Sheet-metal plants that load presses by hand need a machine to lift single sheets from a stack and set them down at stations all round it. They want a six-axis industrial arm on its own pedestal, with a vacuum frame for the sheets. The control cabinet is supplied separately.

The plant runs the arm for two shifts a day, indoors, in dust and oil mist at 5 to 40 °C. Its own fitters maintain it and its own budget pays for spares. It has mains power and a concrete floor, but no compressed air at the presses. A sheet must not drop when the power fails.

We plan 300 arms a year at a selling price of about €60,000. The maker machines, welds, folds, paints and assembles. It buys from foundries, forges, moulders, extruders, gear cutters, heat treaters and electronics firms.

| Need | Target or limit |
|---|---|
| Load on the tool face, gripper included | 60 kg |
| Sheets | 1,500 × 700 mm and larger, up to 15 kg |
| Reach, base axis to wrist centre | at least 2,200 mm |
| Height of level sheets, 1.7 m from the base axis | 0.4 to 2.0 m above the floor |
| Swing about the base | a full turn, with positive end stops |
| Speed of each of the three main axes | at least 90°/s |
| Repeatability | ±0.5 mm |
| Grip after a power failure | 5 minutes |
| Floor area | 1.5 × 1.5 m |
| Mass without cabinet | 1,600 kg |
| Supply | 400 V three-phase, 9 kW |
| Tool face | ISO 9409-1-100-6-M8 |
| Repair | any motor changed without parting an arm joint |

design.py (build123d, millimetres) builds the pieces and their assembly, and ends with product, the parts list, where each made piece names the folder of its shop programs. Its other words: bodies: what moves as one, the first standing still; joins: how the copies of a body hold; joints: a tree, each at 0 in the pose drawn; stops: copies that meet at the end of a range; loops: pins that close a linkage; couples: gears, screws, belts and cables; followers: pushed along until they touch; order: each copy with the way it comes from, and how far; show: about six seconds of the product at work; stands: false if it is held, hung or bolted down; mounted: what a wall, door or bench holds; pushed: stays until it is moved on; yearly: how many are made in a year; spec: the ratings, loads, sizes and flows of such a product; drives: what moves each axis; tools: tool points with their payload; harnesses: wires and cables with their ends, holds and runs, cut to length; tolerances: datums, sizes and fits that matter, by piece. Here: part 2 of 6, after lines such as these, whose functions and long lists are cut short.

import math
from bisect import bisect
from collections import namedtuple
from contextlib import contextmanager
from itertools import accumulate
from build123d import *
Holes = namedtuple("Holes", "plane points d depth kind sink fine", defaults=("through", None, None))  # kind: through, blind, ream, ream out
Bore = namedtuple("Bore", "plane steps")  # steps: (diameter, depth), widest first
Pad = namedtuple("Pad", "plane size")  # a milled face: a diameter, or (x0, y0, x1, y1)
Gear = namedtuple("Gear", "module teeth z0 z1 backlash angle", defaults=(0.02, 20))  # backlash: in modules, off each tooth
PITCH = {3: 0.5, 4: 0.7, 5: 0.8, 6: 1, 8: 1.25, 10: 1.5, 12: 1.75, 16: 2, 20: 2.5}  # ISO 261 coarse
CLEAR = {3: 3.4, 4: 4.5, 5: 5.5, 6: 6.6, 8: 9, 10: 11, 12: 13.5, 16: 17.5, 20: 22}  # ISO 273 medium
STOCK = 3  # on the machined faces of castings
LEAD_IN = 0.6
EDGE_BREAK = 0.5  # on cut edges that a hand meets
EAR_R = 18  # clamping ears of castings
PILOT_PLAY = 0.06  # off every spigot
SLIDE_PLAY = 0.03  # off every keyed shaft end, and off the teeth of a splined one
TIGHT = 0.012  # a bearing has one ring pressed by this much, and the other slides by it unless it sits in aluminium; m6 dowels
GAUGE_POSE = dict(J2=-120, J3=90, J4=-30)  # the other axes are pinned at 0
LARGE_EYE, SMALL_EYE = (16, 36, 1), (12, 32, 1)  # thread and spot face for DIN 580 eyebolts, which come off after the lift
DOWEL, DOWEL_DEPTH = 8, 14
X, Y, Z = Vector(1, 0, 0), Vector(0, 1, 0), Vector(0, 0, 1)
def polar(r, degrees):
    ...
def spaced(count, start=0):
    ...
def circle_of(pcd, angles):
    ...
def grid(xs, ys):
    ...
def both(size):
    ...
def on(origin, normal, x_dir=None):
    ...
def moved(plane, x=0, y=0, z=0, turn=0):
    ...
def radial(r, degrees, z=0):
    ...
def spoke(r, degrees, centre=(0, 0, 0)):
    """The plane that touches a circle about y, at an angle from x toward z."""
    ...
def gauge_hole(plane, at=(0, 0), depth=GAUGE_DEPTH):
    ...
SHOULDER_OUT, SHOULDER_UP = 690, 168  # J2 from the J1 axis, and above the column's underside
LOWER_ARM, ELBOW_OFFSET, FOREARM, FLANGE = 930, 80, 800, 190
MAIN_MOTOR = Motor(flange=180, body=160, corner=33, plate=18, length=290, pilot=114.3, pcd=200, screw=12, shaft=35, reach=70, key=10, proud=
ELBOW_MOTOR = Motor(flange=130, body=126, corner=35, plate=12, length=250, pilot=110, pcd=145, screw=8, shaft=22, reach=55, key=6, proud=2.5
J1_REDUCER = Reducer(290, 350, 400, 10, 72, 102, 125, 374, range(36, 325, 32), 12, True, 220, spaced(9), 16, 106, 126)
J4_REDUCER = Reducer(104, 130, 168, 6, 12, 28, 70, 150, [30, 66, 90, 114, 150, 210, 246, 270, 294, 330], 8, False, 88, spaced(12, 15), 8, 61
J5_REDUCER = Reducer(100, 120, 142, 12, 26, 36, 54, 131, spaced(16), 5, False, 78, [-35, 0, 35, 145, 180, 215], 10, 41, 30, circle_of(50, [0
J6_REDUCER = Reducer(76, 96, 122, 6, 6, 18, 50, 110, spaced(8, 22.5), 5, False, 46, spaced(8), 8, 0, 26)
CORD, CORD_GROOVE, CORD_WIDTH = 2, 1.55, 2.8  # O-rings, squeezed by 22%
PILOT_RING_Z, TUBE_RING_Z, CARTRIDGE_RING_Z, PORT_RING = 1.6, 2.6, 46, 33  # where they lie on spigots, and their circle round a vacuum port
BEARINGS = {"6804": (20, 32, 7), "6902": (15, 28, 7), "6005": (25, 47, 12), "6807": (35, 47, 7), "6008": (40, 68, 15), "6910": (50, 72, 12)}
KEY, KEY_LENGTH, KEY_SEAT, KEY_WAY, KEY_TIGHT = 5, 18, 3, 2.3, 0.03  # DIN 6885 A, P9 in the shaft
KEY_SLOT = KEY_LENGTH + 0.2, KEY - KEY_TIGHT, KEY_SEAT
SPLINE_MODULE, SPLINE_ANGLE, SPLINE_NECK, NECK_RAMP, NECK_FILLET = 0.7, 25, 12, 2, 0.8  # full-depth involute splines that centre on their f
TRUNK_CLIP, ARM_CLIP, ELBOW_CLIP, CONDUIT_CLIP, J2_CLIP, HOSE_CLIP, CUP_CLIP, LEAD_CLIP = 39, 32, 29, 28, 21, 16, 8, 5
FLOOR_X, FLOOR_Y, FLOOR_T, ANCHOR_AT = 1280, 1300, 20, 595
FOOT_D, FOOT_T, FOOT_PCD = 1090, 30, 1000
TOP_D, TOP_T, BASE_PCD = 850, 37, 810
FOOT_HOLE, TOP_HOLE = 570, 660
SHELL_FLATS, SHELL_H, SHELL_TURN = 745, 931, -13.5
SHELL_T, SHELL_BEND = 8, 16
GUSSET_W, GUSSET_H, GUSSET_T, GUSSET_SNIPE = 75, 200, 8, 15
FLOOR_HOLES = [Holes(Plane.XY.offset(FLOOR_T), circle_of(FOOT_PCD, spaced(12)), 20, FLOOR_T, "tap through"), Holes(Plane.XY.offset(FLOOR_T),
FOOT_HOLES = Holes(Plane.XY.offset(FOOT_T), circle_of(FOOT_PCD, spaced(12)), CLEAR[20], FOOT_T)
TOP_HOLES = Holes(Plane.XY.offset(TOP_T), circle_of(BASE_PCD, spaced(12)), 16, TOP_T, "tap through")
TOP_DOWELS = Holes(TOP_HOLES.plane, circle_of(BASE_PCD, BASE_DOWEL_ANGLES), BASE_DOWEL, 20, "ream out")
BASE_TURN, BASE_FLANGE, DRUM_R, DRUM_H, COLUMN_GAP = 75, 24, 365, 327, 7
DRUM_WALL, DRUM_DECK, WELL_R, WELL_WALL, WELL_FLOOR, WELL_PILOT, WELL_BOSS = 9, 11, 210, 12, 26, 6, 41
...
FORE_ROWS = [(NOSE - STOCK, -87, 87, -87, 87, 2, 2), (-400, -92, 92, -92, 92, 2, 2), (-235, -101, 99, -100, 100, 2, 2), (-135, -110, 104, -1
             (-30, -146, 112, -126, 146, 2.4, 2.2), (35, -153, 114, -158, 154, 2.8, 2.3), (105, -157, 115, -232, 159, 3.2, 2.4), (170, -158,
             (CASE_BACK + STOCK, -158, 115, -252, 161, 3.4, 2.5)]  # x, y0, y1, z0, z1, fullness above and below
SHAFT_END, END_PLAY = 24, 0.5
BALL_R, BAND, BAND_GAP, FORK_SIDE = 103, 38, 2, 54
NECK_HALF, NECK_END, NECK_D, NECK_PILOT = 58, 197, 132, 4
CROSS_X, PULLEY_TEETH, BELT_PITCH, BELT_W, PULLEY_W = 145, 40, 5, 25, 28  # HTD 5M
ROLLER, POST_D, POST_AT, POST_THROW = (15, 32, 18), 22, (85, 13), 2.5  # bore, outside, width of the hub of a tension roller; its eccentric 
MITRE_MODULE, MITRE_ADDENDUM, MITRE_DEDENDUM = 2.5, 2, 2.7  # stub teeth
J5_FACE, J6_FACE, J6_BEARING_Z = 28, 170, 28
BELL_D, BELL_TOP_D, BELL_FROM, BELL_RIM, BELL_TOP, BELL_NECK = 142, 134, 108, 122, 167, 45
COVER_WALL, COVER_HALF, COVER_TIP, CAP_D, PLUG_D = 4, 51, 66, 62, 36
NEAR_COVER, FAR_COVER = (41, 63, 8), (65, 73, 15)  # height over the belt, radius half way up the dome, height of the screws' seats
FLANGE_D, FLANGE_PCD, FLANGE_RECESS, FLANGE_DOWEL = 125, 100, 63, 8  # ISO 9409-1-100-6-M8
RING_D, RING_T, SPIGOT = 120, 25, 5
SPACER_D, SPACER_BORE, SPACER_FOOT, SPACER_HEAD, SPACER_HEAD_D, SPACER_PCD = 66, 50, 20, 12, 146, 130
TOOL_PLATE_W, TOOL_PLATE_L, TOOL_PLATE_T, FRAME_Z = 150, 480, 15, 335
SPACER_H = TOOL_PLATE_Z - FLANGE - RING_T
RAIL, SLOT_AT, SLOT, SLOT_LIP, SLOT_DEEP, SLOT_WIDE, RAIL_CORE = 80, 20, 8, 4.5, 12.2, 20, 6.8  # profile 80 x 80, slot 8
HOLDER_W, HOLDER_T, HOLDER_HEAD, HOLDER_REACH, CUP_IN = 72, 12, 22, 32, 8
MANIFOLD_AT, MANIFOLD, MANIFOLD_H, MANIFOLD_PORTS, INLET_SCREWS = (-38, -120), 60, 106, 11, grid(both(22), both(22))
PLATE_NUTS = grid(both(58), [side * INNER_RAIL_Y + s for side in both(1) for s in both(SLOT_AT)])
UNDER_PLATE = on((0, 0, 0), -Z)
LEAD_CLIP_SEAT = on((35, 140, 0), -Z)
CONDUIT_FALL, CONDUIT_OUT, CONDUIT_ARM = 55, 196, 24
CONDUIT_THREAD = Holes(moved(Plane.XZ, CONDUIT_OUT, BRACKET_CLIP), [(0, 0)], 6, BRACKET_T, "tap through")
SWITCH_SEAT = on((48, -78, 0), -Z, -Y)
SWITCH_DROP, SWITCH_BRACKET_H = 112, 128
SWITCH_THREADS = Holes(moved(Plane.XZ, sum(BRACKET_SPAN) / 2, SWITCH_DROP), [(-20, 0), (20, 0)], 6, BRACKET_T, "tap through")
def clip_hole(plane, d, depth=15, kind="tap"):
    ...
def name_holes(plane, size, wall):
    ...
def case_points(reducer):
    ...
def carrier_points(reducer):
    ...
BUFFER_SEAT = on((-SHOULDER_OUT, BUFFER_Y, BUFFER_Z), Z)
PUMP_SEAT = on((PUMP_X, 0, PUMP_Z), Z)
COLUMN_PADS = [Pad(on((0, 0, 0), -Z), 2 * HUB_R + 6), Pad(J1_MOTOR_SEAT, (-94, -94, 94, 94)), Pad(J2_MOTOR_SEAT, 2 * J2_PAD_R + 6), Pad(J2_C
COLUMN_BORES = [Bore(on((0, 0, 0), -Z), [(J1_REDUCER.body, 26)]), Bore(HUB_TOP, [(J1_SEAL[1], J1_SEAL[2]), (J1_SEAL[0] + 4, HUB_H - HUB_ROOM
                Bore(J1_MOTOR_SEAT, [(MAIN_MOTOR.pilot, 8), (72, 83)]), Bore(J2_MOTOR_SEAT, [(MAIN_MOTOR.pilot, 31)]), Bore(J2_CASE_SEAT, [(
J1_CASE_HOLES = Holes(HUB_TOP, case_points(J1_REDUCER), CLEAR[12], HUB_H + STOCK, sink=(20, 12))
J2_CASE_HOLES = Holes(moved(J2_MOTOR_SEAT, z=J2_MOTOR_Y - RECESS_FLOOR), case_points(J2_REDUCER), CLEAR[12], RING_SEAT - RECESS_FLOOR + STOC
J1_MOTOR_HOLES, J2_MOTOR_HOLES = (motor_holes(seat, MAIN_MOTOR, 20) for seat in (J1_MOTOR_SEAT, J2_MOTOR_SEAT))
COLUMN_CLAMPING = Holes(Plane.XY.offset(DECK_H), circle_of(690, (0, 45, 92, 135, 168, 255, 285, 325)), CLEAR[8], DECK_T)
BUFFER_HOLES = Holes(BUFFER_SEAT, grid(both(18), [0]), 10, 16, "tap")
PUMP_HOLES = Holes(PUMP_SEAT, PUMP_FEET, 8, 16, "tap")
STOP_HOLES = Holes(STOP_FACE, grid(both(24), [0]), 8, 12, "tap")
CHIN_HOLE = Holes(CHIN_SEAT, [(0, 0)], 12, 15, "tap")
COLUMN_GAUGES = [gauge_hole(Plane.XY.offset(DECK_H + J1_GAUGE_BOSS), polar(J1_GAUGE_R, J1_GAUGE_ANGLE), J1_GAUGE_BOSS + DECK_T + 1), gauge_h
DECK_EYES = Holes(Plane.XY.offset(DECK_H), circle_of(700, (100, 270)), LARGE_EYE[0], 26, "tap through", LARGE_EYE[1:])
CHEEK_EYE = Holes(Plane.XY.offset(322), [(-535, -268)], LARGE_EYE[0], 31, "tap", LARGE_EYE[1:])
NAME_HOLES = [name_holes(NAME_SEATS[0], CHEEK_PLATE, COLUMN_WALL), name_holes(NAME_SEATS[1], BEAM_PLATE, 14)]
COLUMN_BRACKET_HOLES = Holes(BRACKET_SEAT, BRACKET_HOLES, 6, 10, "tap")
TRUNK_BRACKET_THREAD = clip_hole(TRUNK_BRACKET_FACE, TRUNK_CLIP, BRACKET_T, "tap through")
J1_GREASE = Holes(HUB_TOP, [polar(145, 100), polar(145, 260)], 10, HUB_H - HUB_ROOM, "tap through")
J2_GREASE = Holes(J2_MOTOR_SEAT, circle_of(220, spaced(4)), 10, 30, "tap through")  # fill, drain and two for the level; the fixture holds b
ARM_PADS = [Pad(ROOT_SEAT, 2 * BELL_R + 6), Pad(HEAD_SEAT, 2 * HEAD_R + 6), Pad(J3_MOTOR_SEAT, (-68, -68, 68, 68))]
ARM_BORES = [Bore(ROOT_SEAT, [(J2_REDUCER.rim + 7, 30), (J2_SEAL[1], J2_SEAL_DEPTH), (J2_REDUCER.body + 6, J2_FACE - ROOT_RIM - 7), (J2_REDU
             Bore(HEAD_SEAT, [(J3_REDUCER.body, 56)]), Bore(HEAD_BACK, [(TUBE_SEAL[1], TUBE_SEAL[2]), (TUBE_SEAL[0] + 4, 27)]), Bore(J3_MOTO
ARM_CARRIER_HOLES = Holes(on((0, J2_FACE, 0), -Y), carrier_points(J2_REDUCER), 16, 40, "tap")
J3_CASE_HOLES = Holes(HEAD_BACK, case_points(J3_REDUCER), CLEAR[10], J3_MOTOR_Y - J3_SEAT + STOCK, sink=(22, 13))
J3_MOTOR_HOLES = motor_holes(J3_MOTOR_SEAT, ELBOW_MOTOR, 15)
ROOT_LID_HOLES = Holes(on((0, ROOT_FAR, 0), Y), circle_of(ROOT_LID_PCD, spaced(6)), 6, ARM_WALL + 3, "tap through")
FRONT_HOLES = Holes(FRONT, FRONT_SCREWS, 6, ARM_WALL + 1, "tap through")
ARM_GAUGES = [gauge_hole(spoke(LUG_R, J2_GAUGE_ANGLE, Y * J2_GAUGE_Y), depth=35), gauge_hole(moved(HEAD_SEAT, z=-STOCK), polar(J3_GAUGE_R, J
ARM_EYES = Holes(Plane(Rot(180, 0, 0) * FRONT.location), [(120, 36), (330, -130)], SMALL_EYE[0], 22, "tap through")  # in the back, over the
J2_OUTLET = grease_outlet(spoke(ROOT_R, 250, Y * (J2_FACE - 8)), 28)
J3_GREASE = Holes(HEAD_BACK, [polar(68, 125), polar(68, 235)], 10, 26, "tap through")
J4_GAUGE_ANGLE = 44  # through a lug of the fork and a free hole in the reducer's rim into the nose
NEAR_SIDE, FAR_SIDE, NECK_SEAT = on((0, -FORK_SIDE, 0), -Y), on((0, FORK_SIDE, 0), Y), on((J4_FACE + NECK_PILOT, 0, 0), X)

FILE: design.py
FORK_POST_HOLES = [Holes(side, [POST_AT], 6, FORK_SIDE - BAND - BAND_GAP, "tap through") for side in (NEAR_SIDE, FAR_SIDE)]
J5_CASE_HOLES = Holes(FAR_SIDE, case_points(J5_REDUCER), 5, FORK_SIDE - BAND - BAND_GAP, "tap through")
FORK_CARRIER_HOLES = Holes(on((J4_FACE, 0, 0), X), carrier_points(J4_REDUCER), 8, 16, "tap")
FORK_DOWELS = Holes(FORK_CARRIER_HOLES.plane, J4_REDUCER.dowels, DOWEL, DOWEL_DEPTH, "ream")
NECK_FACES = [on((0, 0, side * NECK_HALF), Z * side) for side in both(1)]
NECK_GREASE = [Holes(face, [(CROSS_X + 23, 0)], 10, 27, "tap through") for face in NECK_FACES]  # drain and fill of the two mitre pairs in the neck
NECK_BUFFERS = [Holes(face, [(122, 0)], 8, 19, "tap", (WRIST_BUFFER[0] + 6, 11.7)) for face in NECK_FACES]
THROAT_EDGE = [(80, 46), (102, 46), (108, NECK_HALF + 1), (80, NECK_HALF + 1)]  # room for the buffers' stroke
GAUGE_LUG = 16
FORK_GAUGES = [gauge_hole(moved(FORK_CARRIER_HOLES.plane, turn=J4_GAUGE_ANGLE - GAUGE_POSE["J4"]), (J4_REDUCER.case_pcd / 2, 0), 20), gauge_hole(NEAR_SIDE, (-48, 0), FORK_SIDE - BAND)]
HOOD_HOLES = name_holes(moved(Plane.XY, 126, 0, NEAR_COVER[0]), WRIST_PLATE, COVER_WALL)
BAND_NEAR, BAND_FAR, BELL_SEAT = on((0, -BAND, 0), -Y), on((0, BAND, 0), Y, -X), Plane.XY.offset(BELL_TOP)
J6_RIM = J6_FACE - J6_REDUCER.rim_to
TILT_PADS = [Pad(BELL_SEAT, BELL_TOP_D + 2)]
TILT_BORES = [Bore(BELL_SEAT, [(J6_REDUCER.rim + 2, BELL_TOP - J6_RIM), (J6_REDUCER.body, 49), (BEARINGS["6005"][1] - TIGHT, BELL_TOP - J6_BEARING_Z), (44.6, BELL_TOP - 10)]),
              Bore(BAND_NEAR, [(BEARINGS["6910"][1] - TIGHT, 12), (64, 13), (48, 42)]), Bore(BAND_FAR, [(J5_REDUCER.carrier, BAND - J5_FACE)])]
TILT_CARRIER_HOLES = Holes(moved(BAND_FAR, z=J5_FACE - BAND), carrier_points(J5_REDUCER), J5_REDUCER.out_screw, 22, "tap")
TILT_DOWELS = Holes(TILT_CARRIER_HOLES.plane, J5_REDUCER.dowels, DOWEL, DOWEL_DEPTH, "ream")
TILT_POCKET, TILT_WEB, TILT_POCKET_SPAN = (57, 87), 14, 260
J6_CASE_HOLES = Holes(Plane.XY.offset(J6_RIM), case_points(J6_REDUCER), 5, 15, "tap")
TILT_PORTS = [(spoke(BELL_NECK + 3, a, (0, 0, BELL_FROM - 9)), 28) for a in (0, 180)] + [(spoke(BALL_R + 1, 0, (0, 0, z)), BALL_R - 14) for z in both(12)]  # to the J6 reducer and to the centre mitres, with their depths
TILT_GREASE = [Holes(port, [(0, 0)], 10, 18, "tap", (16, 7)) for port, _ in TILT_PORTS]
TILT_PASSAGES = [Holes(port, [(0, 0)], 8, depth) for port, depth in TILT_PORTS]
J6_GAUGE_ANGLE, J6_GAUGE_R, J6_GAUGE_Z = 45, 90, 13  # through a lug of the bell into the rim of the tool flange
BELL_LUG = [(64, 138), (J6_GAUGE_R, 164, 8), (J6_GAUGE_R, FLANGE + 1, 3), (72, FLANGE + 1, 2), (72, 163, 2), (64, 163)]
TILT_GAUGES = [gauge_hole(BAND_NEAR, (0, -FORK_GAUGES[1].points[0][0])), gauge_hole(radial(J6_GAUGE_R, J6_GAUGE_ANGLE, J6_FACE + J6_GAUGE_Z), depth=19)]
DOWEL_AT = [polar(FLANGE_PCD / 2, 0)]
FLANGE_POINTS = circle_of(FLANGE_PCD, spaced(6, 30))
FLANGE_TOP = Plane.XY.offset(FLANGE - J6_FACE)
FLANGE_HOLES = [Holes(moved(FLANGE_TOP, z=-6), carrier_points(J6_REDUCER), CLEAR[8], FLANGE - J6_FACE - 6, sink=(14, 8)), Holes(FLANGE_TOP, FLANGE_POINTS, 8, FLANGE - J6_FACE, "tap through"),
                Holes(FLANGE_TOP, DOWEL_AT, FLANGE_DOWEL, 12, "ream")]
FLANGE_RIM_HOLES = [gauge_hole(radial(FLANGE_D / 2, J6_GAUGE_ANGLE, J6_GAUGE_Z)), *(Holes(radial(FLANGE_D / 2, a, 5), [(0, 0)], 4, 4, "blind") for a in spaced(16))]  # the small ones take a hook spanner

# ---------------------------------------------------------------- holes of the gripper
RING_HOLES = [Holes(Plane.XY.offset(RING_T), FLANGE_POINTS, CLEAR[8], RING_T), Holes(Plane.XY.offset(RING_T), DOWEL_AT, FLANGE_DOWEL + 0.2, RING_T)]
SPACER_DOWEL_ANGLE = 15
SPACER_POINTS, SPACER_DOWELS = circle_of(SPACER_PCD, spaced(6)), circle_of(SPACER_PCD, spaced(2, SPACER_DOWEL_ANGLE))
SPACER_HOLES = [Holes(UNDER_PLATE, FLANGE_POINTS, CLEAR[8], SPACER_FOOT), Holes(UNDER_PLATE, DOWEL_AT, FLANGE_DOWEL + 0.05, 14, "ream"),
                Holes(Plane.XY.offset(SPACER_H), SPACER_POINTS, CLEAR[8], SPACER_HEAD), Holes(Plane.XY.offset(SPACER_H), FLANGE_POINTS, 15, SPACER_HEAD),
                Holes(Plane.XY.offset(SPACER_H), SPACER_DOWELS[:1], FLANGE_DOWEL + 0.05, SPACER_HEAD + 1, "ream")]
SPACER_SLOT = FLANGE_DOWEL + 4, SPACER_HOLES[-1].d, SPACER_HEAD + 1  # the second dowel only clocks the tool plate: its slot points at the first
SPACER_SLOT_FLOOR = moved(moved(Plane.XY, turn=SPACER_DOWEL_ANGLE + 180), SPACER_PCD / 2 - 1.5, z=SPACER_H - SPACER_SLOT[2])
TOOL_PLATE_TOP = Plane.XY.offset(TOOL_PLATE_T)
TOOL_PLATE_HOLES = [Holes(TOOL_PLATE_TOP, SPACER_POINTS, 8, TOOL_PLATE_T, "tap through"), Holes(TOOL_PLATE_TOP, PLATE_NUTS, CLEAR[8], TOOL_PLATE_T),
                    Holes(moved(TOOL_PLATE_TOP, *MANIFOLD_AT), INLET_SCREWS, CLEAR[6], TOOL_PLATE_T), Holes(TOOL_PLATE_TOP, [MANIFOLD_AT], 25, TOOL_PLATE_T),
                    clip_hole(LEAD_CLIP_SEAT, LEAD_CLIP, TOOL_PLATE_T, "tap through"), Holes(TOOL_PLATE_TOP, SPACER_DOWELS, FLANGE_DOWEL, TOOL_PLATE_T + 1, "ream"),
                    Holes(SWITCH_SEAT, BRACKET_HOLES, 6, TOOL_PLATE_T, "tap through")]
CORES = grid(both(SLOT_AT), both(SLOT_AT))
HOLDER_TOP, HOLDER_PORT = on((0, RAIL / 2 + HOLDER_HEAD, -CUP_IN), Y), on((0, RAIL / 2 + HOLDER_HEAD / 2, -HOLDER_REACH), -Z)
HOLDER_HOLES = [Holes(Plane.XY.offset(HOLDER_T), CORES, CLEAR[8], HOLDER_T, sink=(14, 7)), Holes(Plane.XY.offset(HOLDER_T), grid((-7, 0, 7), [-SLOT_AT]), 4.5, HOLDER_T),
                Holes(HOLDER_TOP, [(0, 0)], 12, 9, "tap"), Holes(HOLDER_PORT, [(0, 0)], 10, 9, "tap"), Holes(HOLDER_PORT, [(0, 0)], 5, HOLDER_REACH - CUP_IN, "blind")]
MANIFOLD_SIDES = [radial(MANIFOLD / 2, a, RAIL + HOLDER_HEAD / 2) for a in spaced(4)]
MANIFOLD_HOLES = [Holes(UNDER_PLATE, [(0, 0)], 25, MANIFOLD_H - 11, "blind"), Holes(UNDER_PLATE, INLET_SCREWS, 6, 14, "tap"),
                  *(Holes(side, grid(both(MANIFOLD_PORTS), [0]), 10, 9, "tap") for side in MANIFOLD_SIDES), *(Holes(side, grid(both(MANIFOLD_PORTS), [0]), 5, 27, "blind") for side in MANIFOLD_SIDES)]


# ================================================================ sketches and features
def outline(points):
    """A face through corners (x, y) or (x, y, radius)."""
    corners, edges = [], []
    for before, corner, after in zip([points[-1], *points], points, [*points[1:], points[0]]):
        p = Vector(*corner[:2])
        if len(corner) == 2:
            corners.append((p, None, p))
            continue
        a, b = (Vector(*before[:2]) - p).normalized(), (Vector(*after[:2]) - p).normalized()
        half = math.acos(a.dot(b)) / 2
        leg = corner[2] / math.tan(half)
        corners.append((p + a * leg, p + (a + b).normalized() * (corner[2] / math.sin(half) - corner[2]), p + b * leg))
    for (start, middle, end), following in zip(corners, [*corners[1:], corners[0]]):
        if middle is not None:
            edges.append(Edge.make_three_point_arc(start, middle, end))
        edges.append(Edge.make_line(end, following[0]))
    return Face(Wire(edges))


def oblong(w, h, r=0, at=(0, 0)):
    return [(at[0] + x * w / 2, at[1] + y * h / 2, r)[:3 if r else 2] for x, y in ((-1, -1), (1, -1), (1, 1), (-1, 1))]


def octagon(side, corner):
    a, b = side / 2, side / 2 - corner
    return [(a, -b), (a, b), (b, a), (-b, a), (-a, b), (-a, -b), (-b, -a), (b, -a)]


def prism(plane, points, depth, mode=Mode.ADD):
    extrude(plane * outline(points), amount=depth, dir=plane.z_dir, mode=mode)


def across(points, y0, y1, mode=Mode.ADD):
    """An outline in x and z, extruded from y0 to y1."""
    prism(Plane.XZ.offset(-y1), points, y1 - y0, mode)


def spin(profile, plane=Plane.XY, mode=Mode.ADD):
    """A profile of (radius, height), revolved about the plane's normal."""
    revolve(plane.location * Plane.XZ.location * outline(profile), Axis(plane.origin, plane.z_dir), mode=mode)


def drum(plane, r, z0, z1, mode=Mode.ADD):
    spin([(0, z0), (r, z0), (r, z1), (0, z1)], plane, mode)


def bow(r, width, start, end):
    """The face of a band round the origin, from one angle to another."""
    inner, outer = ([polar(r + side, a) for a in (start, (start + end) / 2, end)] for side in both(width / 2))
    return Face(Wire([Edge.make_three_point_arc(*outer), Edge.make_line(outer[2], inner[2]), Edge.make_three_point_arc(*inner[::-1]), Edge.make_line(inner[0], outer[0])]))


def trough_band(width, half, corner=4, more=0):
    """A band along the trough of the trailing stop, with round corners; more widens it all round."""
    with BuildSketch() as band:
        add(bow(TROUGH_R, width + 2 * more, *both(half + math.degrees(more / TROUGH_R))))
        fillet(band.vertices(), corner)
    return band.sketch


def stepped(z0, outer, inner=(), edge=0.5):
    """The profile of a turned piece from z0: steps of (diameter, up to z) outside and inside, with every free edge chamfered."""
    def chain(steps, out):
        points, z = [], z0
        for k, (d, end) in enumerate(steps):
            for at, way, other in ((z, 1, k - 1), (end, -1, k + 1)):
                free = d and (not 0 <= other < len(steps) or out * (d - steps[other][0]) > 3 * edge)
                points += [(d / 2 - out * edge, at), (d / 2, at + way * edge)][::way] if free else [(d / 2, at)]
            z = end
        return points
    return chain(outer, 1) + (chain(inner, -1) if inner else [(0, z0), (0, outer[-1][1])])[::-1]


def pitch_of(holes):
    return holes.fine or PITCH.get(holes.d, 0)


def core_depth(holes):
    """How deep the drill goes at its full diameter."""
    return holes.depth + {"tap": 2 * pitch_of(holes), "ream": 1}.get(holes.kind, 0)


def core_size(holes):
    return round(holes.d - pitch_of(holes) + 0.01, 1) if "tap" in holes.kind else round(holes.d - 0.25, 1) if holes.kind == "ream" else holes.d


def drill(*groups):
    """Holes with their counterbores and drill points; threads stand at the major diameter."""
    for holes in groups:
        r, core, deep = holes.d / 2, core_size(holes) / 2, core_depth(holes)
        mouth = [(r, 1)]
        if holes.sink:
            wide = holes.sink[0] / 2
            mouth = [(wide, STOCK), (wide, -holes.sink[1]), (r, -holes.sink[1])] if holes.sink[1:] else [(wide, 1), (wide, 0), (r, r - wide)]
        floor = [(0, -deep)] if "through" in holes.kind else [(core, -holes.depth), (core, -deep)] * (core < r) + [(0, -deep - core * math.tan(math.radians(31)))]
        cutter = Solid.revolve(Plane.XZ * outline([(0, mouth[0][1]), *mouth, (r, -holes.depth), *floor]), 360, Axis.Z)
        with Locations(*[holes.plane.location * Pos(*p) for p in holes.points]):
            add(cutter, mode=Mode.SUBTRACT)


def has_lead_in(steps, k):
    return k == 0 or steps[k - 1][0] - steps[k][0] >= 20


def bore(*bores):
    for plane, steps in bores:
        profile, top = [(0, STOCK + 1), (steps[0][0] / 2 + LEAD_IN, STOCK + 1)], 0
        for k, (d, depth) in enumerate(steps):
            profile += [(d / 2 + LEAD_IN, -top), (d / 2, -top - LEAD_IN)] if has_lead_in(steps, k) else [(d / 2, -top)]
            profile.append((d / 2, -depth))
            top = depth
        spin([*profile, (0, -top)], plane, Mode.SUBTRACT)


def core_out(*bores, through=False):
    """The same bores as they are cast, with stock on their walls and floors."""
    for plane, steps in bores:
        profile, top = [(0, STOCK + 1)], STOCK + 1
        for d, depth in steps:
            low = -depth if through and depth == steps[-1][1] else STOCK - depth
            profile += [(d / 2 - STOCK, top), (d / 2 - STOCK, low)]
            top = low
        spin([*profile, (0, top)], plane, Mode.SUBTRACT)


def face_off(*pads):
    for plane, size in pads:
        if isinstance(size, tuple):
            x0, y0, x1, y1 = size
            prism(plane, [(x0, y0), (x1, y0), (x1, y1), (x0, y1)], STOCK + 1, Mode.SUBTRACT)
        else:
            drum(plane, size / 2, 0, STOCK + 1, Mode.SUBTRACT)


def break_edges(part, *sides):
    """Chamfers the outline of a plate's underside (0) or top (-1)."""
    faces = part.faces().sort_by(Axis.Z)
    chamfer([edge for side in sides for edge in faces[side].outer_wire().edges()], EDGE_BREAK)


def clip_boss(plane, d, depth):
    """The cast seat of a cable clip."""
    prism(plane, oblong(d / 2 + 36, 26, 8, (d / 4 + 5, 0)), -depth)


def blind_bosses(holes, depth):
    """Cast domes that close tapped holes behind a wall, so that no grease passes."""
    for point in holes.points:
        spin([(0, -holes.d / 2), (holes.d + 1, -holes.d / 2), (holes.d, -depth, holes.d / 3), (0, -depth)], moved(holes.plane, *point))


def ears(*groups, r=EAR_R):
    """Cast ears or bosses round holes, as deep as these."""
    for holes in groups:
        for point in holes.points:
            drum(moved(holes.plane, *point), r, -holes.depth, 0)


def ring_groove(d, z):
    return [(d / 2, z), (d / 2 - CORD_GROOVE, z), (d / 2 - CORD_GROOVE, z + CORD_WIDTH), (d / 2, z + CORD_WIDTH)]


def port_groove(plane):
    spin(oblong(CORD_WIDTH, CORD_GROOVE, at=(PORT_RING / 2, -CORD_GROOVE / 2)), plane, Mode.SUBTRACT)


def keyway(bore_d, z0, z1, width=KEY, height=KEY_WAY):
    prism(Plane.XY.offset(z0), [(0, -width / 2), (bore_d / 2 + height, -width / 2), (bore_d / 2 + height, width / 2), (0, width / 2)], z1 - z0, Mode.SUBTRACT)


def key_plane(d, z):
    """The floor of a keyseat whose middle is at z on a shaft along z."""
    return on((d / 2 - KEY_SEAT, 0, z), X, Z)


def slot(floor, length, width, depth):
    with BuildSketch(floor) as seat:
        SlotOverall(length, width)
    extrude(seat.sketch, amount=depth, mode=Mode.SUBTRACT)


def keyseat(d, z):
    slot(key_plane(d, z), *KEY_SLOT)


def half_tooth(gear, r):
    """Half the angle, in degrees, of an involute tooth at radius r."""
    pitch_r = gear.module * gear.teeth / 2
    involute = lambda radius: math.tan(a := math.acos(min(1, pitch_r * math.cos(math.radians(gear.angle)) / radius))) - a
    return math.degrees(gear.module * (math.pi / 2 - gear.backlash) / (2 * pitch_r) + involute(pitch_r) - involute(r))


def tip_d(gear):
    return gear.module * (gear.teeth + 2)


def flanks(gear, root, tip):
    """Three points on each flank, in turn round the wheel, with a tooth on +x."""
    radii = root, gear.module * gear.teeth / 2, tip
    return [[polar(r, a + side * half_tooth(gear, r)) for r in radii[::-side]] for a in spaced(gear.teeth) for side in both(1)]


def toothed(sides):
    return Wire([edge for side, following in zip(sides, [*sides[1:], sides[0]]) for edge in (Edge.make_three_point_arc(*side), Edge.make_line(side[2], following[0]))])


def hob(gear):
    """The tooth spaces of a spur gear or a spline."""
    root, tip = gear.module * (gear.teeth / 2 - 1.25), tip_d(gear) / 2 + 0.1
    extrude(Pos(0, 0, gear.z0) * Face(Wire.make_circle(tip + 2), [toothed(flanks(gear, root, tip))]), amount=gear.z1 - gear.z0, dir=Z, mode=Mode.SUBTRACT)


def spline_d(teeth):
    return SPLINE_MODULE * (teeth + 2)


def spline_bore(teeth):
    return SPLINE_MODULE * (teeth - 1.5)


def spline_teeth(teeth, shoulder, way=1):
    """The spline on a shaft end that points this way along z."""
    return Gear(SPLINE_MODULE, teeth, *sorted(shoulder + way * z for z in (SPLINE_NECK, SHAFT_END)), SLIDE_PLAY / SPLINE_MODULE, SPLINE_ANGLE)


def spline_neck(teeth, shoulder, way=1):
    """The profile of the neck between that spline and its shoulder, from the teeth on."""
    tip, floor = spline_d(teeth) / 2, SPLINE_MODULE * (teeth / 2 - 1.25) - 0.05
    return [(tip, shoulder + way * (SPLINE_NECK + NECK_RAMP)), (floor, shoulder + way * SPLINE_NECK), (floor, shoulder, NECK_FILLET), (tip + 1, shoulder)]


def spline(*tip):
    spin(spline_neck(*tip), mode=Mode.SUBTRACT)
    hob(spline_teeth(*tip))


def broach_flanks(teeth):
    return flanks(spline_teeth(teeth, 0)._replace(backlash=0), spline_bore(teeth) / 2 - 0.1, SPLINE_MODULE * (teeth / 2 + 1.25))


def splined_bore(teeth, profile):
    heights = [z for _, z in profile]
    extrude(Pos(0, 0, min(heights)) * Face(toothed(broach_flanks(teeth))), amount=max(heights) - min(heights), dir=Z, mode=Mode.SUBTRACT)


def mitre_point(size, height, scale=1):
    """(radius, z) on the back cone of a mitre gear whose apex is the origin, at a height over the pitch cone."""
    r = MITRE_MODULE * size[0] / 2
    return scale * (r + height / math.sqrt(2)), scale * (r - height / math.sqrt(2))


def mitre_toe(size):
    """The inner end of the teeth as a share of the cone distance."""
    return 1 - size[1] / math.hypot(*mitre_point(size, 0))


def mitre_flank(size, height):
    """A point of the flank on the +y side of the tooth space that lies on +x, at the teeth's outer end."""
    teeth = size[0] * math.sqrt(2)
    r = MITRE_MODULE * teeth / 2 + height
    along, side = polar(r, 180 / teeth - half_tooth(Gear(MITRE_MODULE, teeth, 0, size[1]), r))
    x, z = mitre_point(size, along - r + height)
    return Vector(x, side, z)


def mitre_head(size):
    """The blank's profile from its front face over the face cone to its back."""
    heights = -MITRE_DEDENDUM - 1, MITRE_ADDENDUM
    toe, heel = [mitre_point(size, h, mitre_toe(size)) for h in heights], [mitre_point(size, h) for h in heights]
    return [*toe, *heel[::-1], (heel[0][0], size[2])]


def mitre_teeth(size):
    flank = [mitre_flank(size, h) for h in (-MITRE_DEDENDUM, 0, MITRE_ADDENDUM + 0.4)]
    sections = []
    for scale in (0.5, 1.1):
        left, right = [p * scale for p in flank], [Vector(p.X, -p.Y, p.Z) * scale for p in flank]
        sections.append(Wire([Edge.make_three_point_arc(*left), Edge.make_line(left[2], right[2]), Edge.make_three_point_arc(*right[::-1]), Edge.make_line(right[0], left[0])]))
    with PolarLocations(0, size[0]):
        add(Solid.make_loft(sections, ruled=True), mode=Mode.SUBTRACT)


def section(x, y0, y1, z0, z1, above, below):
    """A full oval across x, widest at z = 0, from where both halves lean in by the draft."""
    y, half, edges = (y0 + y1) / 2, (y1 - y0) / 2, []
    for high, power in ((z1, above), (z0, below)):
        lean = math.tan(math.radians(1.5)) * abs(high)
        turns = [k * math.pi / 400 for k in range(401)]
        rise = [abs(math.sin(t)) ** (2 / power) if 0 < k < 400 else 0 for k, t in enumerate(turns)]
        fine = [(x, y + (half - lean * r) * math.copysign(abs(math.cos(t)) ** (2 / power), math.cos(t)), high * r) for t, r in zip(turns, rise)]
        run = [0, *accumulate(math.dist(a, b) for a, b in zip(fine, fine[1:]))]
        spots = [(bisect(run, s := run[-1] * k / 12) - 1, s) for k in range(1, 12)]
        points = [Vector(fine[0]), *(Vector(fine[i]) + (Vector(fine[i + 1]) - Vector(fine[i])) * ((s - run[i]) / (run[i + 1] - run[i])) for i, s in spots), Vector(fine[-1])]
        ways = [Vector(0, -lean, way * high).normalized() * (run[-1] / 12) for way in (1, -1)]
        edges.append(Edge.make_spline(points, ways, parameters=list(range(13)), scale=False))
    return Face(Wire(edges))


def sections(rows, count=26):
    """Sections at even steps, on curves that pass through the rows and never overshoot them."""
    steps = [math.hypot(b[0] - a[0], max(abs(v - u) for u, v in zip(a[1:5], b[1:5]))) for a, b in zip(rows, rows[1:])]
    rates = [[(v - u) / h for u, v in zip(a, b)] for a, b, h in zip(rows, rows[1:], steps)]
    slopes = [rates[0], *([2 * p * q / (p + q) if p * q > 0 else 0 for p, q in zip(a, b)] for a, b in zip(rates, rates[1:])), rates[-1]]
    faces = []
    for i in range(count):
        s, k = i * sum(steps) / (count - 1), 0
        while k < len(steps) - 1 and s > steps[k]:
            s, k = s - steps[k], k + 1
        t, h = s / steps[k], steps[k]
        faces.append(section(*[(1 + 2 * t) * (1 - t) ** 2 * a + t * (1 - t) ** 2 * h * p + t * t * (3 - 2 * t) * b + t * t * (t - 1) * h * q for a, b, p, q in zip(rows[k], rows[k + 1], slopes[k], slopes[k + 1])]))
    return faces


# ================================================================ pedestal
def make_floor_plate():
    with BuildPart() as plate:
        with BuildSketch():
            RectangleRounded(FLOOR_X, FLOOR_Y, 10)
        extrude(amount=FLOOR_T)
        break_edges(plate, -1)
        drill(*FLOOR_HOLES)
    return plate.part


def make_foot_flange():
    with BuildPart() as flange:
        with BuildSketch():
            Circle(FOOT_D / 2)
            Circle(FOOT_HOLE / 2, mode=Mode.SUBTRACT)
        extrude(amount=FOOT_T)
        break_edges(flange, -1)
        drill(FOOT_HOLES)
    return flange.part


def make_top_flange():
    with BuildPart() as flange:
        with BuildSketch():
            Circle(TOP_D / 2)
            Circle(TOP_HOLE / 2, mode=Mode.SUBTRACT)
        extrude(amount=TOP_T)
        break_edges(flange, 0, -1)
        drill(TOP_HOLES, TOP_DOWELS)
    return flange.part


def make_half_shell():
    """Half of the octagon, from the middle of one facet to the middle of the opposite one."""
    def side(flat, bend):
        return [(flat, 0), *((*polar(flat / math.cos(math.pi / 8), a), bend) for a in spaced(8, 22.5)[:4]), (-flat, 0)]
    with BuildPart() as shell:
        prism(Plane.XY, side(SHELL_FLATS / 2, SHELL_BEND + SHELL_T) + side(SHELL_FLATS / 2 - SHELL_T, SHELL_BEND)[::-1], SHELL_H)
    return shell.part


def make_gusset():
    with BuildPart() as gusset:
        prism(Plane.XY, [(GUSSET_SNIPE, 0), (GUSSET_W, 0), (GUSSET_W, GUSSET_SNIPE), (GUSSET_SNIPE, GUSSET_H), (0, GUSSET_H), (0, GUSSET_SNIPE)], GUSSET_T)
    return gusset.part

# ================================================================ base
def base_casting():
    inside, floor = DRUM_R - DRUM_WALL, J1_SEAT - WELL_FLOOR
    with BuildPart() as base:
        spin([(TOP_HOLE / 2, -STOCK), (TOP_D / 2, -STOCK), (TOP_D / 2 - 0.6, BASE_FLANGE, 2), (DRUM_R, BASE_FLANGE, 2), (DRUM_R, DRUM_H, 3), (WELL_R, DRUM_H, 5), (WELL_R - 3, J1_SEAT + WELL_PILOT, 8),
              (0, J1_SEAT + WELL_PILOT), (0, floor), (WELL_R + WELL_WALL - 3, floor, 12), (WELL_R + WELL_WALL, DRUM_H - DRUM_DECK, 8), (inside, DRUM_H - DRUM_DECK, 8), (inside, BASE_FLANGE, 5), (TOP_HOLE / 2, BASE_FLANGE, 3)])
        for angle in BASE_RIBS:
            low = [(WELL_R + 20, 6, 10), (inside + 2, 6)] if angle == BASE_RIBS[1] else [(inside + 2, 60)]  # one rib carries the cable clip
            prism(Plane(Rot(0, 0, angle) * Plane.XZ.offset(-BASE_RIB / 2).location), [(WELL_R - 40, floor + 2), *low, (inside + 2, DRUM_H - 4), (WELL_R + 4, DRUM_H - 4), (WELL_R + 4, floor + 10)], BASE_RIB)
        with BuildSketch(Plane.XY.offset(PANEL_Z)):  # the connector plate lies sunk, under the sweep of the column's chin
            Circle(inside + 1)
            with Locations((PANEL_X + PANEL_RIM, 0)):
                Rectangle(4 * PANEL_RIM, PANEL_W + 16, mode=Mode.INTERSECT)
        extrude(amount=PANEL_H / 2 + 8, both=True)
        prism(PANEL, oblong(PANEL_W + 4, PANEL_H + 4, 12), DRUM_R - PANEL_X + 1, Mode.SUBTRACT)
        prism(PANEL, oblong(PANEL_W - 2 * PANEL_RIM, PANEL_H - 2 * PANEL_RIM, 8), -PANEL_RIM, Mode.SUBTRACT)
        for angle in COVER_ANGLES:
            prism(radial(DRUM_R + 1, angle, WINDOW_Z), oblong(WINDOW_W, WINDOW_H, 50), -50, Mode.SUBTRACT)
        extrude(TROUGH * bow(TROUGH_R, TROUGH_W + 2 * DRUM_WALL, *both(TROUGH_HALF + 3)), amount=TROUGH_DEEP + DRUM_WALL, dir=-Z)
        extrude(TROUGH * trough_band(*GUIDE, more=STOCK), amount=STOCK, dir=Z)
        extrude(TROUGH.offset(STOCK) * trough_band(TROUGH_W, TROUGH_HALF, TROUGH_CORNER - STOCK, -STOCK), amount=TROUGH_DEEP, dir=-Z, mode=Mode.SUBTRACT)
        ears(BASE_EYES)
        blind_bosses(BASE_CARRIER, WELL_BOSS)
        drum(BASE_EARTH.plane, 10, -14, 0)
        core_out(BASE_WELL, through=True)
    return base.part


def make_base():
    with BuildPart() as base:
        add(base_casting())
        face_off(BASE_SOLE)
        extrude(TROUGH * trough_band(*GUIDE, more=STOCK + 1), amount=STOCK, dir=Z, mode=Mode.SUBTRACT)
        extrude(TROUGH * trough_band(TROUGH_W, TROUGH_HALF, TROUGH_CORNER), amount=TROUGH_DEEP, dir=-Z, mode=Mode.SUBTRACT)
        bore(BASE_WELL)
        slot(BASE_SLOT_FLOOR, *BASE_SLOT)
        drill(BASE_BOLTS, BASE_DOWEL_HOLE, BASE_EYES, BASE_GAUGE, BASE_GUIDE_HOLES, BASE_CARRIER, BASE_EARTH, BASE_PANEL_HOLES, *BASE_COVER_HOLES, clip_hole(BASE_CLIP, TRUNK_CLIP, BASE_RIB, "tap through"))
    return base.part


def slider_outlines(stock=0):
    """Of the body and of the peg."""
    return [trough_band(width, half, 3, stock) for width, half in ((TROUGH_W - 2 * SLIDER_PLAY, SLIDER_HALF), (PEG_W, PEG_HALF))]


def trailing_stop(stock):
    """z = 0 on the base's deck."""
    body, peg = slider_outlines(stock)
    with BuildPart() as slider:
        extrude(Pos(0, 0, -TROUGH_DEEP - stock) * body, amount=TROUGH_DEEP + 2 * stock - SLIDER_PLAY, dir=Z)
        extrude(Pos(0, 0, -SLIDER_PLAY) * peg, amount=PEG_H + SLIDER_PLAY, dir=Z)
    return slider.part


def make_trailing_stop():
    return trailing_stop(0)


def make_stop_guide():
    with BuildPart() as guide:
        extrude(trough_band(*GUIDE) - trough_band(*GUIDE_SLOT), amount=GUIDE_T, dir=Z)
        drill(GUIDE_HOLES)
    return guide.part


def make_drum_cover():
    with BuildPart() as cover:
        with BuildSketch(Plane(Rot(0, 0, -COVER_SPAN / 2) * Plane.XZ.location)):
            with Locations((DRUM_R, COVER_Z)):
                Rectangle(COVER_T, COVER_H, align=Align.MIN)
        revolve(axis=Axis.Z, revolution_arc=COVER_SPAN)
        drill(*(Holes(radial(DRUM_R + COVER_T, a), [(0, z) for z in COVER_SCREW_Z], COVER_HOLE, 2 * COVER_T) for a in both(COVER_SCREW_ANGLE)))
    return cover.part


def make_connector_plate():
    with BuildPart() as plate:
        with BuildSketch():
            RectangleRounded(PANEL_W, PANEL_H, 10)
            with Locations(POWER_SOCKET_AT):
                RectangleRounded(*POWER_CUTOUT, 2, mode=Mode.SUBTRACT)
        extrude(amount=PANEL_T)
        drill(*PANEL_HOLES, *connector_plate_threads())
    return plate.part


def connector_plate_threads():
    top = Plane.XY.offset(PANEL_T)
    return [Holes(moved(top, *POWER_SOCKET_AT), POWER_SCREWS, 4, PANEL_T, "tap through"), Holes(moved(top, *BOARD_AT), BOARD_HOLES, 3, PANEL_T, "tap through"), Holes(top, [EARTH_AT], 6, PANEL_T, "tap through")]


def make_feedback_board():
    with BuildPart() as board:
        with BuildSketch():
            Rectangle(BOARD_W, BOARD_H)
            with Locations(*BOARD_HOLES):
                Circle(1.6, mode=Mode.SUBTRACT)
        extrude(amount=BOARD_T)
    return board.part


def tube_profile(size):
    d, inside, flange, length = size
    return stepped(0, [(flange - PILOT_PLAY, TUBE_FLANGE), (d, length)], [(inside, length)], 1.2)


def cable_tube(size, *holes):
    with BuildPart() as tube:
        spin(tube_profile(size))
        spin(ring_groove(size[2] - PILOT_PLAY, TUBE_RING_Z), mode=Mode.SUBTRACT)
        drill(*holes)
    return tube.part


def make_j1_cable_tube():
    return cable_tube(J1_TUBE, J1_DRAIN)


def make_j3_cable_tube():
    return cable_tube(J3_TUBE)


# ================================================================ column
def clear_lug_way(wall=0):
    """The way of the arm's lug, which ends in the pocket of the chin buffer; with a wall."""
    r, y0, y1 = LUG_WAY[0] + wall, LUG_WAY[1] - wall, LUG_WAY[2] + wall
    inner, end = RING_R + 1 - wall, Rot(0, -FRONT_STOP - LUG_FROM - LUG_SPAN, 0)
    way_ = Pos(SHOULDER) * end * outline([(inner, y0), (r, y0), (r, y1), (inner, y1)])
    revolve(way_, Axis(SHOULDER, Y), 70, mode=Mode.SUBTRACT)
    extrude(way_, amount=CHIN_BUFFER[1] + 2.5 * wall, dir=-CHIN_SEAT.z_dir, mode=Mode.SUBTRACT)


def column_casting():
    shoulder = on(SHOULDER, Y)
    with BuildPart() as chin_room:
        across(CHIN_ROOM, CHEEK_FAR - 20, CHIN_FAR - COLUMN_WALL)
        clear_lug_way(COLUMN_WALL)
    with BuildPart() as cheek_room:
        across(CHEEK_ROOM, CHEEK_NEAR + COLUMN_WALL, CHEEK_FAR - COLUMN_WALL - 4)
        prism(moved(J1_MOTOR_SEAT, z=HUB_ROOM - HUB_H), oblong(J1_MOTOR_ROOM + 2 * COLUMN_WALL, J1_MOTOR_ROOM + 2 * COLUMN_WALL, 30 + COLUMN_WALL), 200, Mode.SUBTRACT)
        drum(Plane.XY, DRUM_SWING + COLUMN_WALL, -150, DECK_H, Mode.SUBTRACT)
        clear_lug_way(COLUMN_WALL)
        drum(shoulder, RING_R - 4, CHEEK_NEAR, CHEEK_FAR, Mode.SUBTRACT)
    with BuildPart() as column:
        # the chin under the arm's root, and the beam that carries the forward stops
        across(CHIN, CHEEK_FAR - 10, CHIN_FAR)
        across(BEAM, BEAM_NEAR, BEAM_FAR)
        extrude(STOP_FACE * outline(oblong(88, 40, 18)), amount=80, dir=X.rotate(Axis.Y, 14))
        drum(shoulder, ROOT_SWING, CHEEK_FAR, BEAM_FAR + 1, Mode.SUBTRACT)
        # the cheek with its ring
        across(CHEEK, CHEEK_NEAR, CHEEK_FAR)
        spin([(0, CHEEK_NEAR), (RING_R + 0.5, CHEEK_NEAR, 4), (RING_R + 0.5, CHEEK_FAR, 4), (RING_NECK_R, CHEEK_FAR, 4), (RING_NECK_R, RING_SEAT + STOCK), (0, RING_SEAT + STOCK)], shoulder)
        prism(on((-SHOULDER_OUT, RING_SEAT - 1, BUFFER_Z), -Y), BUFFER_BED, BUFFER_W - 8)
        prism(moved(BUFFER_SEAT, z=BUFFER_FOOT), oblong(*BUFFER_LAND), -22)
        prism(on((-SHOULDER_OUT, RING_SEAT, BUFFER_Z), -Y), BUFFER, BUFFER_W - 4, Mode.SUBTRACT)
        clear_lug_way()
        prism(J1_MOTOR_SEAT, oblong(J1_MOTOR_ROOM, J1_MOTOR_ROOM, 30), 200, Mode.SUBTRACT)
        drum(Plane.XY, DRUM_SWING, -150, 0, Mode.SUBTRACT)
        drum(Plane.XY, DECK_R - DECK_T, 0, DECK_H - DECK_T, Mode.SUBTRACT)
        # the deck with its rim, ribs, dog and hub
        spin([(0, -STOCK), (HUB_R, -STOCK), (HUB_R, DECK_H - DECK_T, 5), (DECK_R - DECK_T, DECK_H - DECK_T, 5), (DECK_R - DECK_T, 0), (DECK_R, 0), (DECK_R, DECK_H, 6), (HUB_R, DECK_H, 10), (HUB_R, HUB_H, 3), (0, HUB_H)])
        for angle in COLUMN_RIBS:
            prism(Plane(Rot(0, 0, angle) * Plane.XZ.offset(-6).location), [*COLUMN_RIB, (HUB_R - 5, HUB_H - 10 if angle > 150 else DECK_H - 4)], 12)
        extrude(Pos(0, 0, DOG_Z) * bow(TROUGH_R, DOG_W, DOG_ANGLE - PEG_HALF, DOG_ANGLE + PEG_HALF), amount=DECK_H - DECK_T - DOG_Z, dir=Z)
        drum(moved(COLUMN_GAUGES[0].plane, *COLUMN_GAUGES[0].points[0]), 10, -J1_GAUGE_BOSS, 0)
        prism(moved(J1_MOTOR_SEAT, z=STOCK), oblong(MAIN_MOTOR.flange + 2, MAIN_MOTOR.flange + 2, 16), HUB_ROOM - HUB_H - STOCK)
        for foot in PUMP_FEET:
            spin([(0, 0), (PUMP_POST / 2, 0), (PUMP_POST / 2 + 3, DECK_H - PUMP_Z - 2), (0, DECK_H - PUMP_Z - 2)], moved(PUMP_SEAT, *foot))
        clip_boss(DECK_CLIP, ARM_CLIP, 32)
        clip_boss(SHOULDER_CLIP, J2_CLIP, 72)
        ears(DECK_EYES, r=LARGE_EYE[0] + 1)
        drum(moved(CHEEK_EYE.plane, *CHEEK_EYE.points[0]), LARGE_EYE[1] / 2 + STOCK, 0, 20, Mode.SUBTRACT)
        # cored rooms
        spin([(0, -STOCK), (J1_REDUCER.body / 2 - STOCK, -STOCK), (J1_REDUCER.body / 2 - STOCK, HUB_ROOM, 8), (0, HUB_ROOM)], mode=Mode.SUBTRACT)
        blind_bosses(J1_MOTOR_HOLES, 31)
        add(cheek_room.part, mode=Mode.SUBTRACT)
        add(chin_room.part, mode=Mode.SUBTRACT)
        across(BEAM_ROOM, BEAM_NEAR + COLUMN_WALL, BEAM_FAR, Mode.SUBTRACT)
        for x, z, d in CHEEK_WINDOWS:
            drum(on((x, CHEEK_FAR, z), Y), d / 2, -20, 0, Mode.SUBTRACT)
        lip, step_y = RECESS_R + RECESS_LIP[0], CHEEK_NEAR + RECESS_LIP[1]
        spin([(0, CHEEK_NEAR), (lip, CHEEK_NEAR), (lip, step_y), (RECESS_R, step_y), (RECESS_R - 4, RECESS_FLOOR, 8), (J2_PAD_R, RECESS_FLOOR), (J2_PAD_R, J2_MOTOR_Y - STOCK), (0, J2_MOTOR_Y - STOCK)], shoulder, Mode.SUBTRACT)
        prism(J2_CABLE_WAY, oblong(50, 70, 20), 72, Mode.SUBTRACT)
        core_out(*COLUMN_BORES[1:], through=True)
    return column.part


def make_column():
    with BuildPart() as column:
        add(column_casting())
        face_off(*COLUMN_PADS)
        bore(*COLUMN_BORES)
        drill(COLUMN_CLAMPING, J1_CASE_HOLES, J2_CASE_HOLES, J1_MOTOR_HOLES, J2_MOTOR_HOLES, BUFFER_HOLES, PUMP_HOLES, STOP_HOLES, CHIN_HOLE, *COLUMN_GAUGES, *CHEEK_HOLES,
              *NAME_HOLES, DECK_EYES, CHEEK_EYE, COLUMN_BRACKET_HOLES, J1_GREASE, J2_GREASE, clip_hole(DECK_CLIP, ARM_CLIP), clip_hole(SHOULDER_CLIP, J2_CLIP))
    return column.part


def angle_bracket(x0, x1, height):
    """A foot on z = 0 and a leg whose outer face is y = 0."""
    t = BRACKET_T
    prism(Plane.YZ.offset(x0), [(BRACKET_FOOT, 0), (BRACKET_FOOT, t), (t, t, BRACKET_BEND), (t, height), (0, height), (0, 0, BRACKET_BEND + t)], x1 - x0)
    drill(Holes(Plane.XY.offset(t), BRACKET_HOLES, CLEAR[6], t))


def make_trunk_bracket():
    """Holds the harness over the mouth of the J1 tube."""
    with BuildPart() as bracket:
        angle_bracket(*BRACKET_SPAN, BRACKET_H)
        prism(Plane.XZ, BRACKET_ARM, -BRACKET_T)
        drill(TRUNK_BRACKET_THREAD)
    return bracket.part


def make_switch_bracket():
    with BuildPart() as bracket:
        angle_bracket(*BRACKET_SPAN, SWITCH_BRACKET_H)
        prism(CONDUIT_THREAD.plane, oblong(80, CONDUIT_ARM, 5, (CONDUIT_ARM / 2 - 40, 0)), -BRACKET_T)
        drill(SWITCH_THREADS, CONDUIT_THREAD)
    return bracket.part


# ================================================================ lower arm
def arm_sections(rows, wall=0):
    faces = []
    for x, near, far in rows:
        half = ARM_HALF - x * math.tan(math.radians(ARM_TAPER)) - wall
        faces.append(Plane.YZ.offset(x) * outline(oblong(far - near, 2 * half, ARM_EDGE - wall / 2, ((near + far) / 2, 0))))
    return faces


def lower_arm_casting():
    root, head = on((0, 0, 0), Y), on((LOWER_ARM, 0, 0), Y)
    reach, half = HEAD_POCKET
    start = ARM_ROWS[0][0]
    top = ARM_HALF - start * math.tan(math.radians(ARM_TAPER))
    with BuildPart() as room:
        loft(arm_sections(ARM_ROOM, ARM_WALL), ruled=True)
        spin([(0, ROOT_RIM), (BELL_R - 7, ROOT_RIM), (BELL_R - 7, BELL_END - 20), (ROOT_R - 14, BELL_END + 10), (ROOT_R - 14, J2_FACE + ROOT_WEB), (0, J2_FACE + ROOT_WEB)], root, Mode.SUBTRACT)
    with BuildPart() as arm:
        loft(arm_sections(ARM_ROWS), ruled=True)
        spin([(0, ROOT_RIM - STOCK), (BELL_R, ROOT_RIM - STOCK), (BELL_R, BELL_END, 10), (ROOT_R, BELL_END + 20, 10), (ROOT_R, ROOT_FAR), (0, ROOT_FAR)], root)
        for y0, y1, rib in ROOT_RIBS:
            across([(start, top), *rib, (start, -top if rib is RIB_LONG else 0)], y0, y1)
        # the room, with the walls of the J3 pocket left standing in it
        add(room.part, mode=Mode.SUBTRACT)
        spin([(0, J2_FACE + ROOT_WEB), (ROOT_R - ARM_WALL, J2_FACE + ROOT_WEB, 15), (ROOT_R - ARM_WALL, ROOT_FAR - ARM_WALL - 2, 15), (ROOT_HOLE / 2, ROOT_FAR - ARM_WALL - 2), (ROOT_HOLE / 2, ROOT_FAR), (0, ROOT_FAR)], root, Mode.SUBTRACT)
        revolve(Rot(0, -LUG_FROM - LUG_SPAN, 0) * outline(LUG_SECTION), Axis.Y, LUG_SPAN)
        blind_bosses(ARM_CARRIER_HOLES, ROOT_BOSS)
        drum(head, HEAD_R, J3_SEAT - STOCK, ARM_FAR)
        ears(HEAD_EARS, ARM_GAUGES[1])
        ears(ARM_EYES, r=SMALL_EYE[0] + 1)
        drum(J3_MOTOR_SEAT, 42, ARM_NEAR + 2 - J3_MOTOR_Y, 0)
        across(oblong(reach + ARM_WALL, 2 * (half + ARM_WALL), 25, (LOWER_ARM - (reach + ARM_WALL) / 2, 0)), J3_MOTOR_Y - 24, ARM_FAR)
        drum(head, HEAD_RECESS_R, J3_MOTOR_Y, ARM_FAR, Mode.SUBTRACT)
        across(oblong(reach, 2 * half, 16, (LOWER_ARM - reach / 2, 0)), J3_MOTOR_Y, ARM_FAR, Mode.SUBTRACT)
        prism(J3_MOTOR_SEAT, oblong(ELBOW_MOTOR.flange + 2, ELBOW_MOTOR.flange + 2, 12), STOCK)
        for window in FRONT_WINDOWS:
            prism(moved(FRONT, z=1), window, -ARM_WALL - 3, Mode.SUBTRACT)
        across(ARM_EXIT, ARM_FAR - ARM_WALL - 1, ARM_FAR, Mode.SUBTRACT)
        clip_boss(ARM_CLIP_SEAT, ARM_CLIP, 58)
        core_out(*ARM_BORES[:2], ARM_BORES[3])
        core_out(ARM_BORES[2], through=True)
    return arm.part


def make_lower_arm():
    with BuildPart() as arm:
        add(lower_arm_casting())
        face_off(*ARM_PADS)
        bore(*ARM_BORES)
        drill(ARM_CARRIER_HOLES, J3_CASE_HOLES, J3_MOTOR_HOLES, ROOT_LID_HOLES, FRONT_HOLES, *ARM_GAUGES, *ARM_CLAMPING, *RIB_HOLES, ARM_SIDE_HOLES, ARM_EYES, J3_GREASE, *J2_OUTLET, clip_hole(ARM_CLIP_SEAT, ARM_CLIP))
    return arm.part


def make_arm_cover():
    with BuildPart() as cover:
        prism(Plane.XY, FRONT_COVER, FRONT_T)
        break_edges(cover, -1)
        drill(Holes(Plane.XY.offset(FRONT_T), FRONT_SCREWS, CLEAR[6], FRONT_T))
    return cover.part


def make_root_lid():
    with BuildPart() as lid:
        with BuildSketch():
            Circle(ROOT_LID / 2)
            Circle(ROOT_GROMMET / 2, mode=Mode.SUBTRACT)
            with Locations(*ROOT_LID_HOLES.points):
                Circle(CLEAR[6] / 2, mode=Mode.SUBTRACT)
        extrude(amount=LID_T)
    return lid.part


# ================================================================ forearm
def swollen(rows, out):
    return [(x, y0 - out, y1 + out, z0 - out, z1 + out, *fullness) for x, y0, y1, z0, z1, *fullness in rows]


def forearm_skin(out=0):
    with BuildPart() as skin:
        loft(sections(swollen(FORE_ROWS, out)))
    return skin.part


def forearm_room(out=0):
    rows = [(NOSE + 44, -76, 76, -76, 76, 2, 2), *((x, y0 + FORE_WALL, y1 - FORE_WALL, z0 + FORE_WALL * (1.5 if 0 < x < 150 else 1), z1 - FORE_WALL, a, b) for x, y0, y1, z0, z1, a, b in FORE_ROWS[1:-1])]
    with BuildPart() as room:
        loft(sections(swollen([*rows, (CASE_BACK - CASE_FLANGE, *rows[-1][1:])], out), 22))
    return room.part
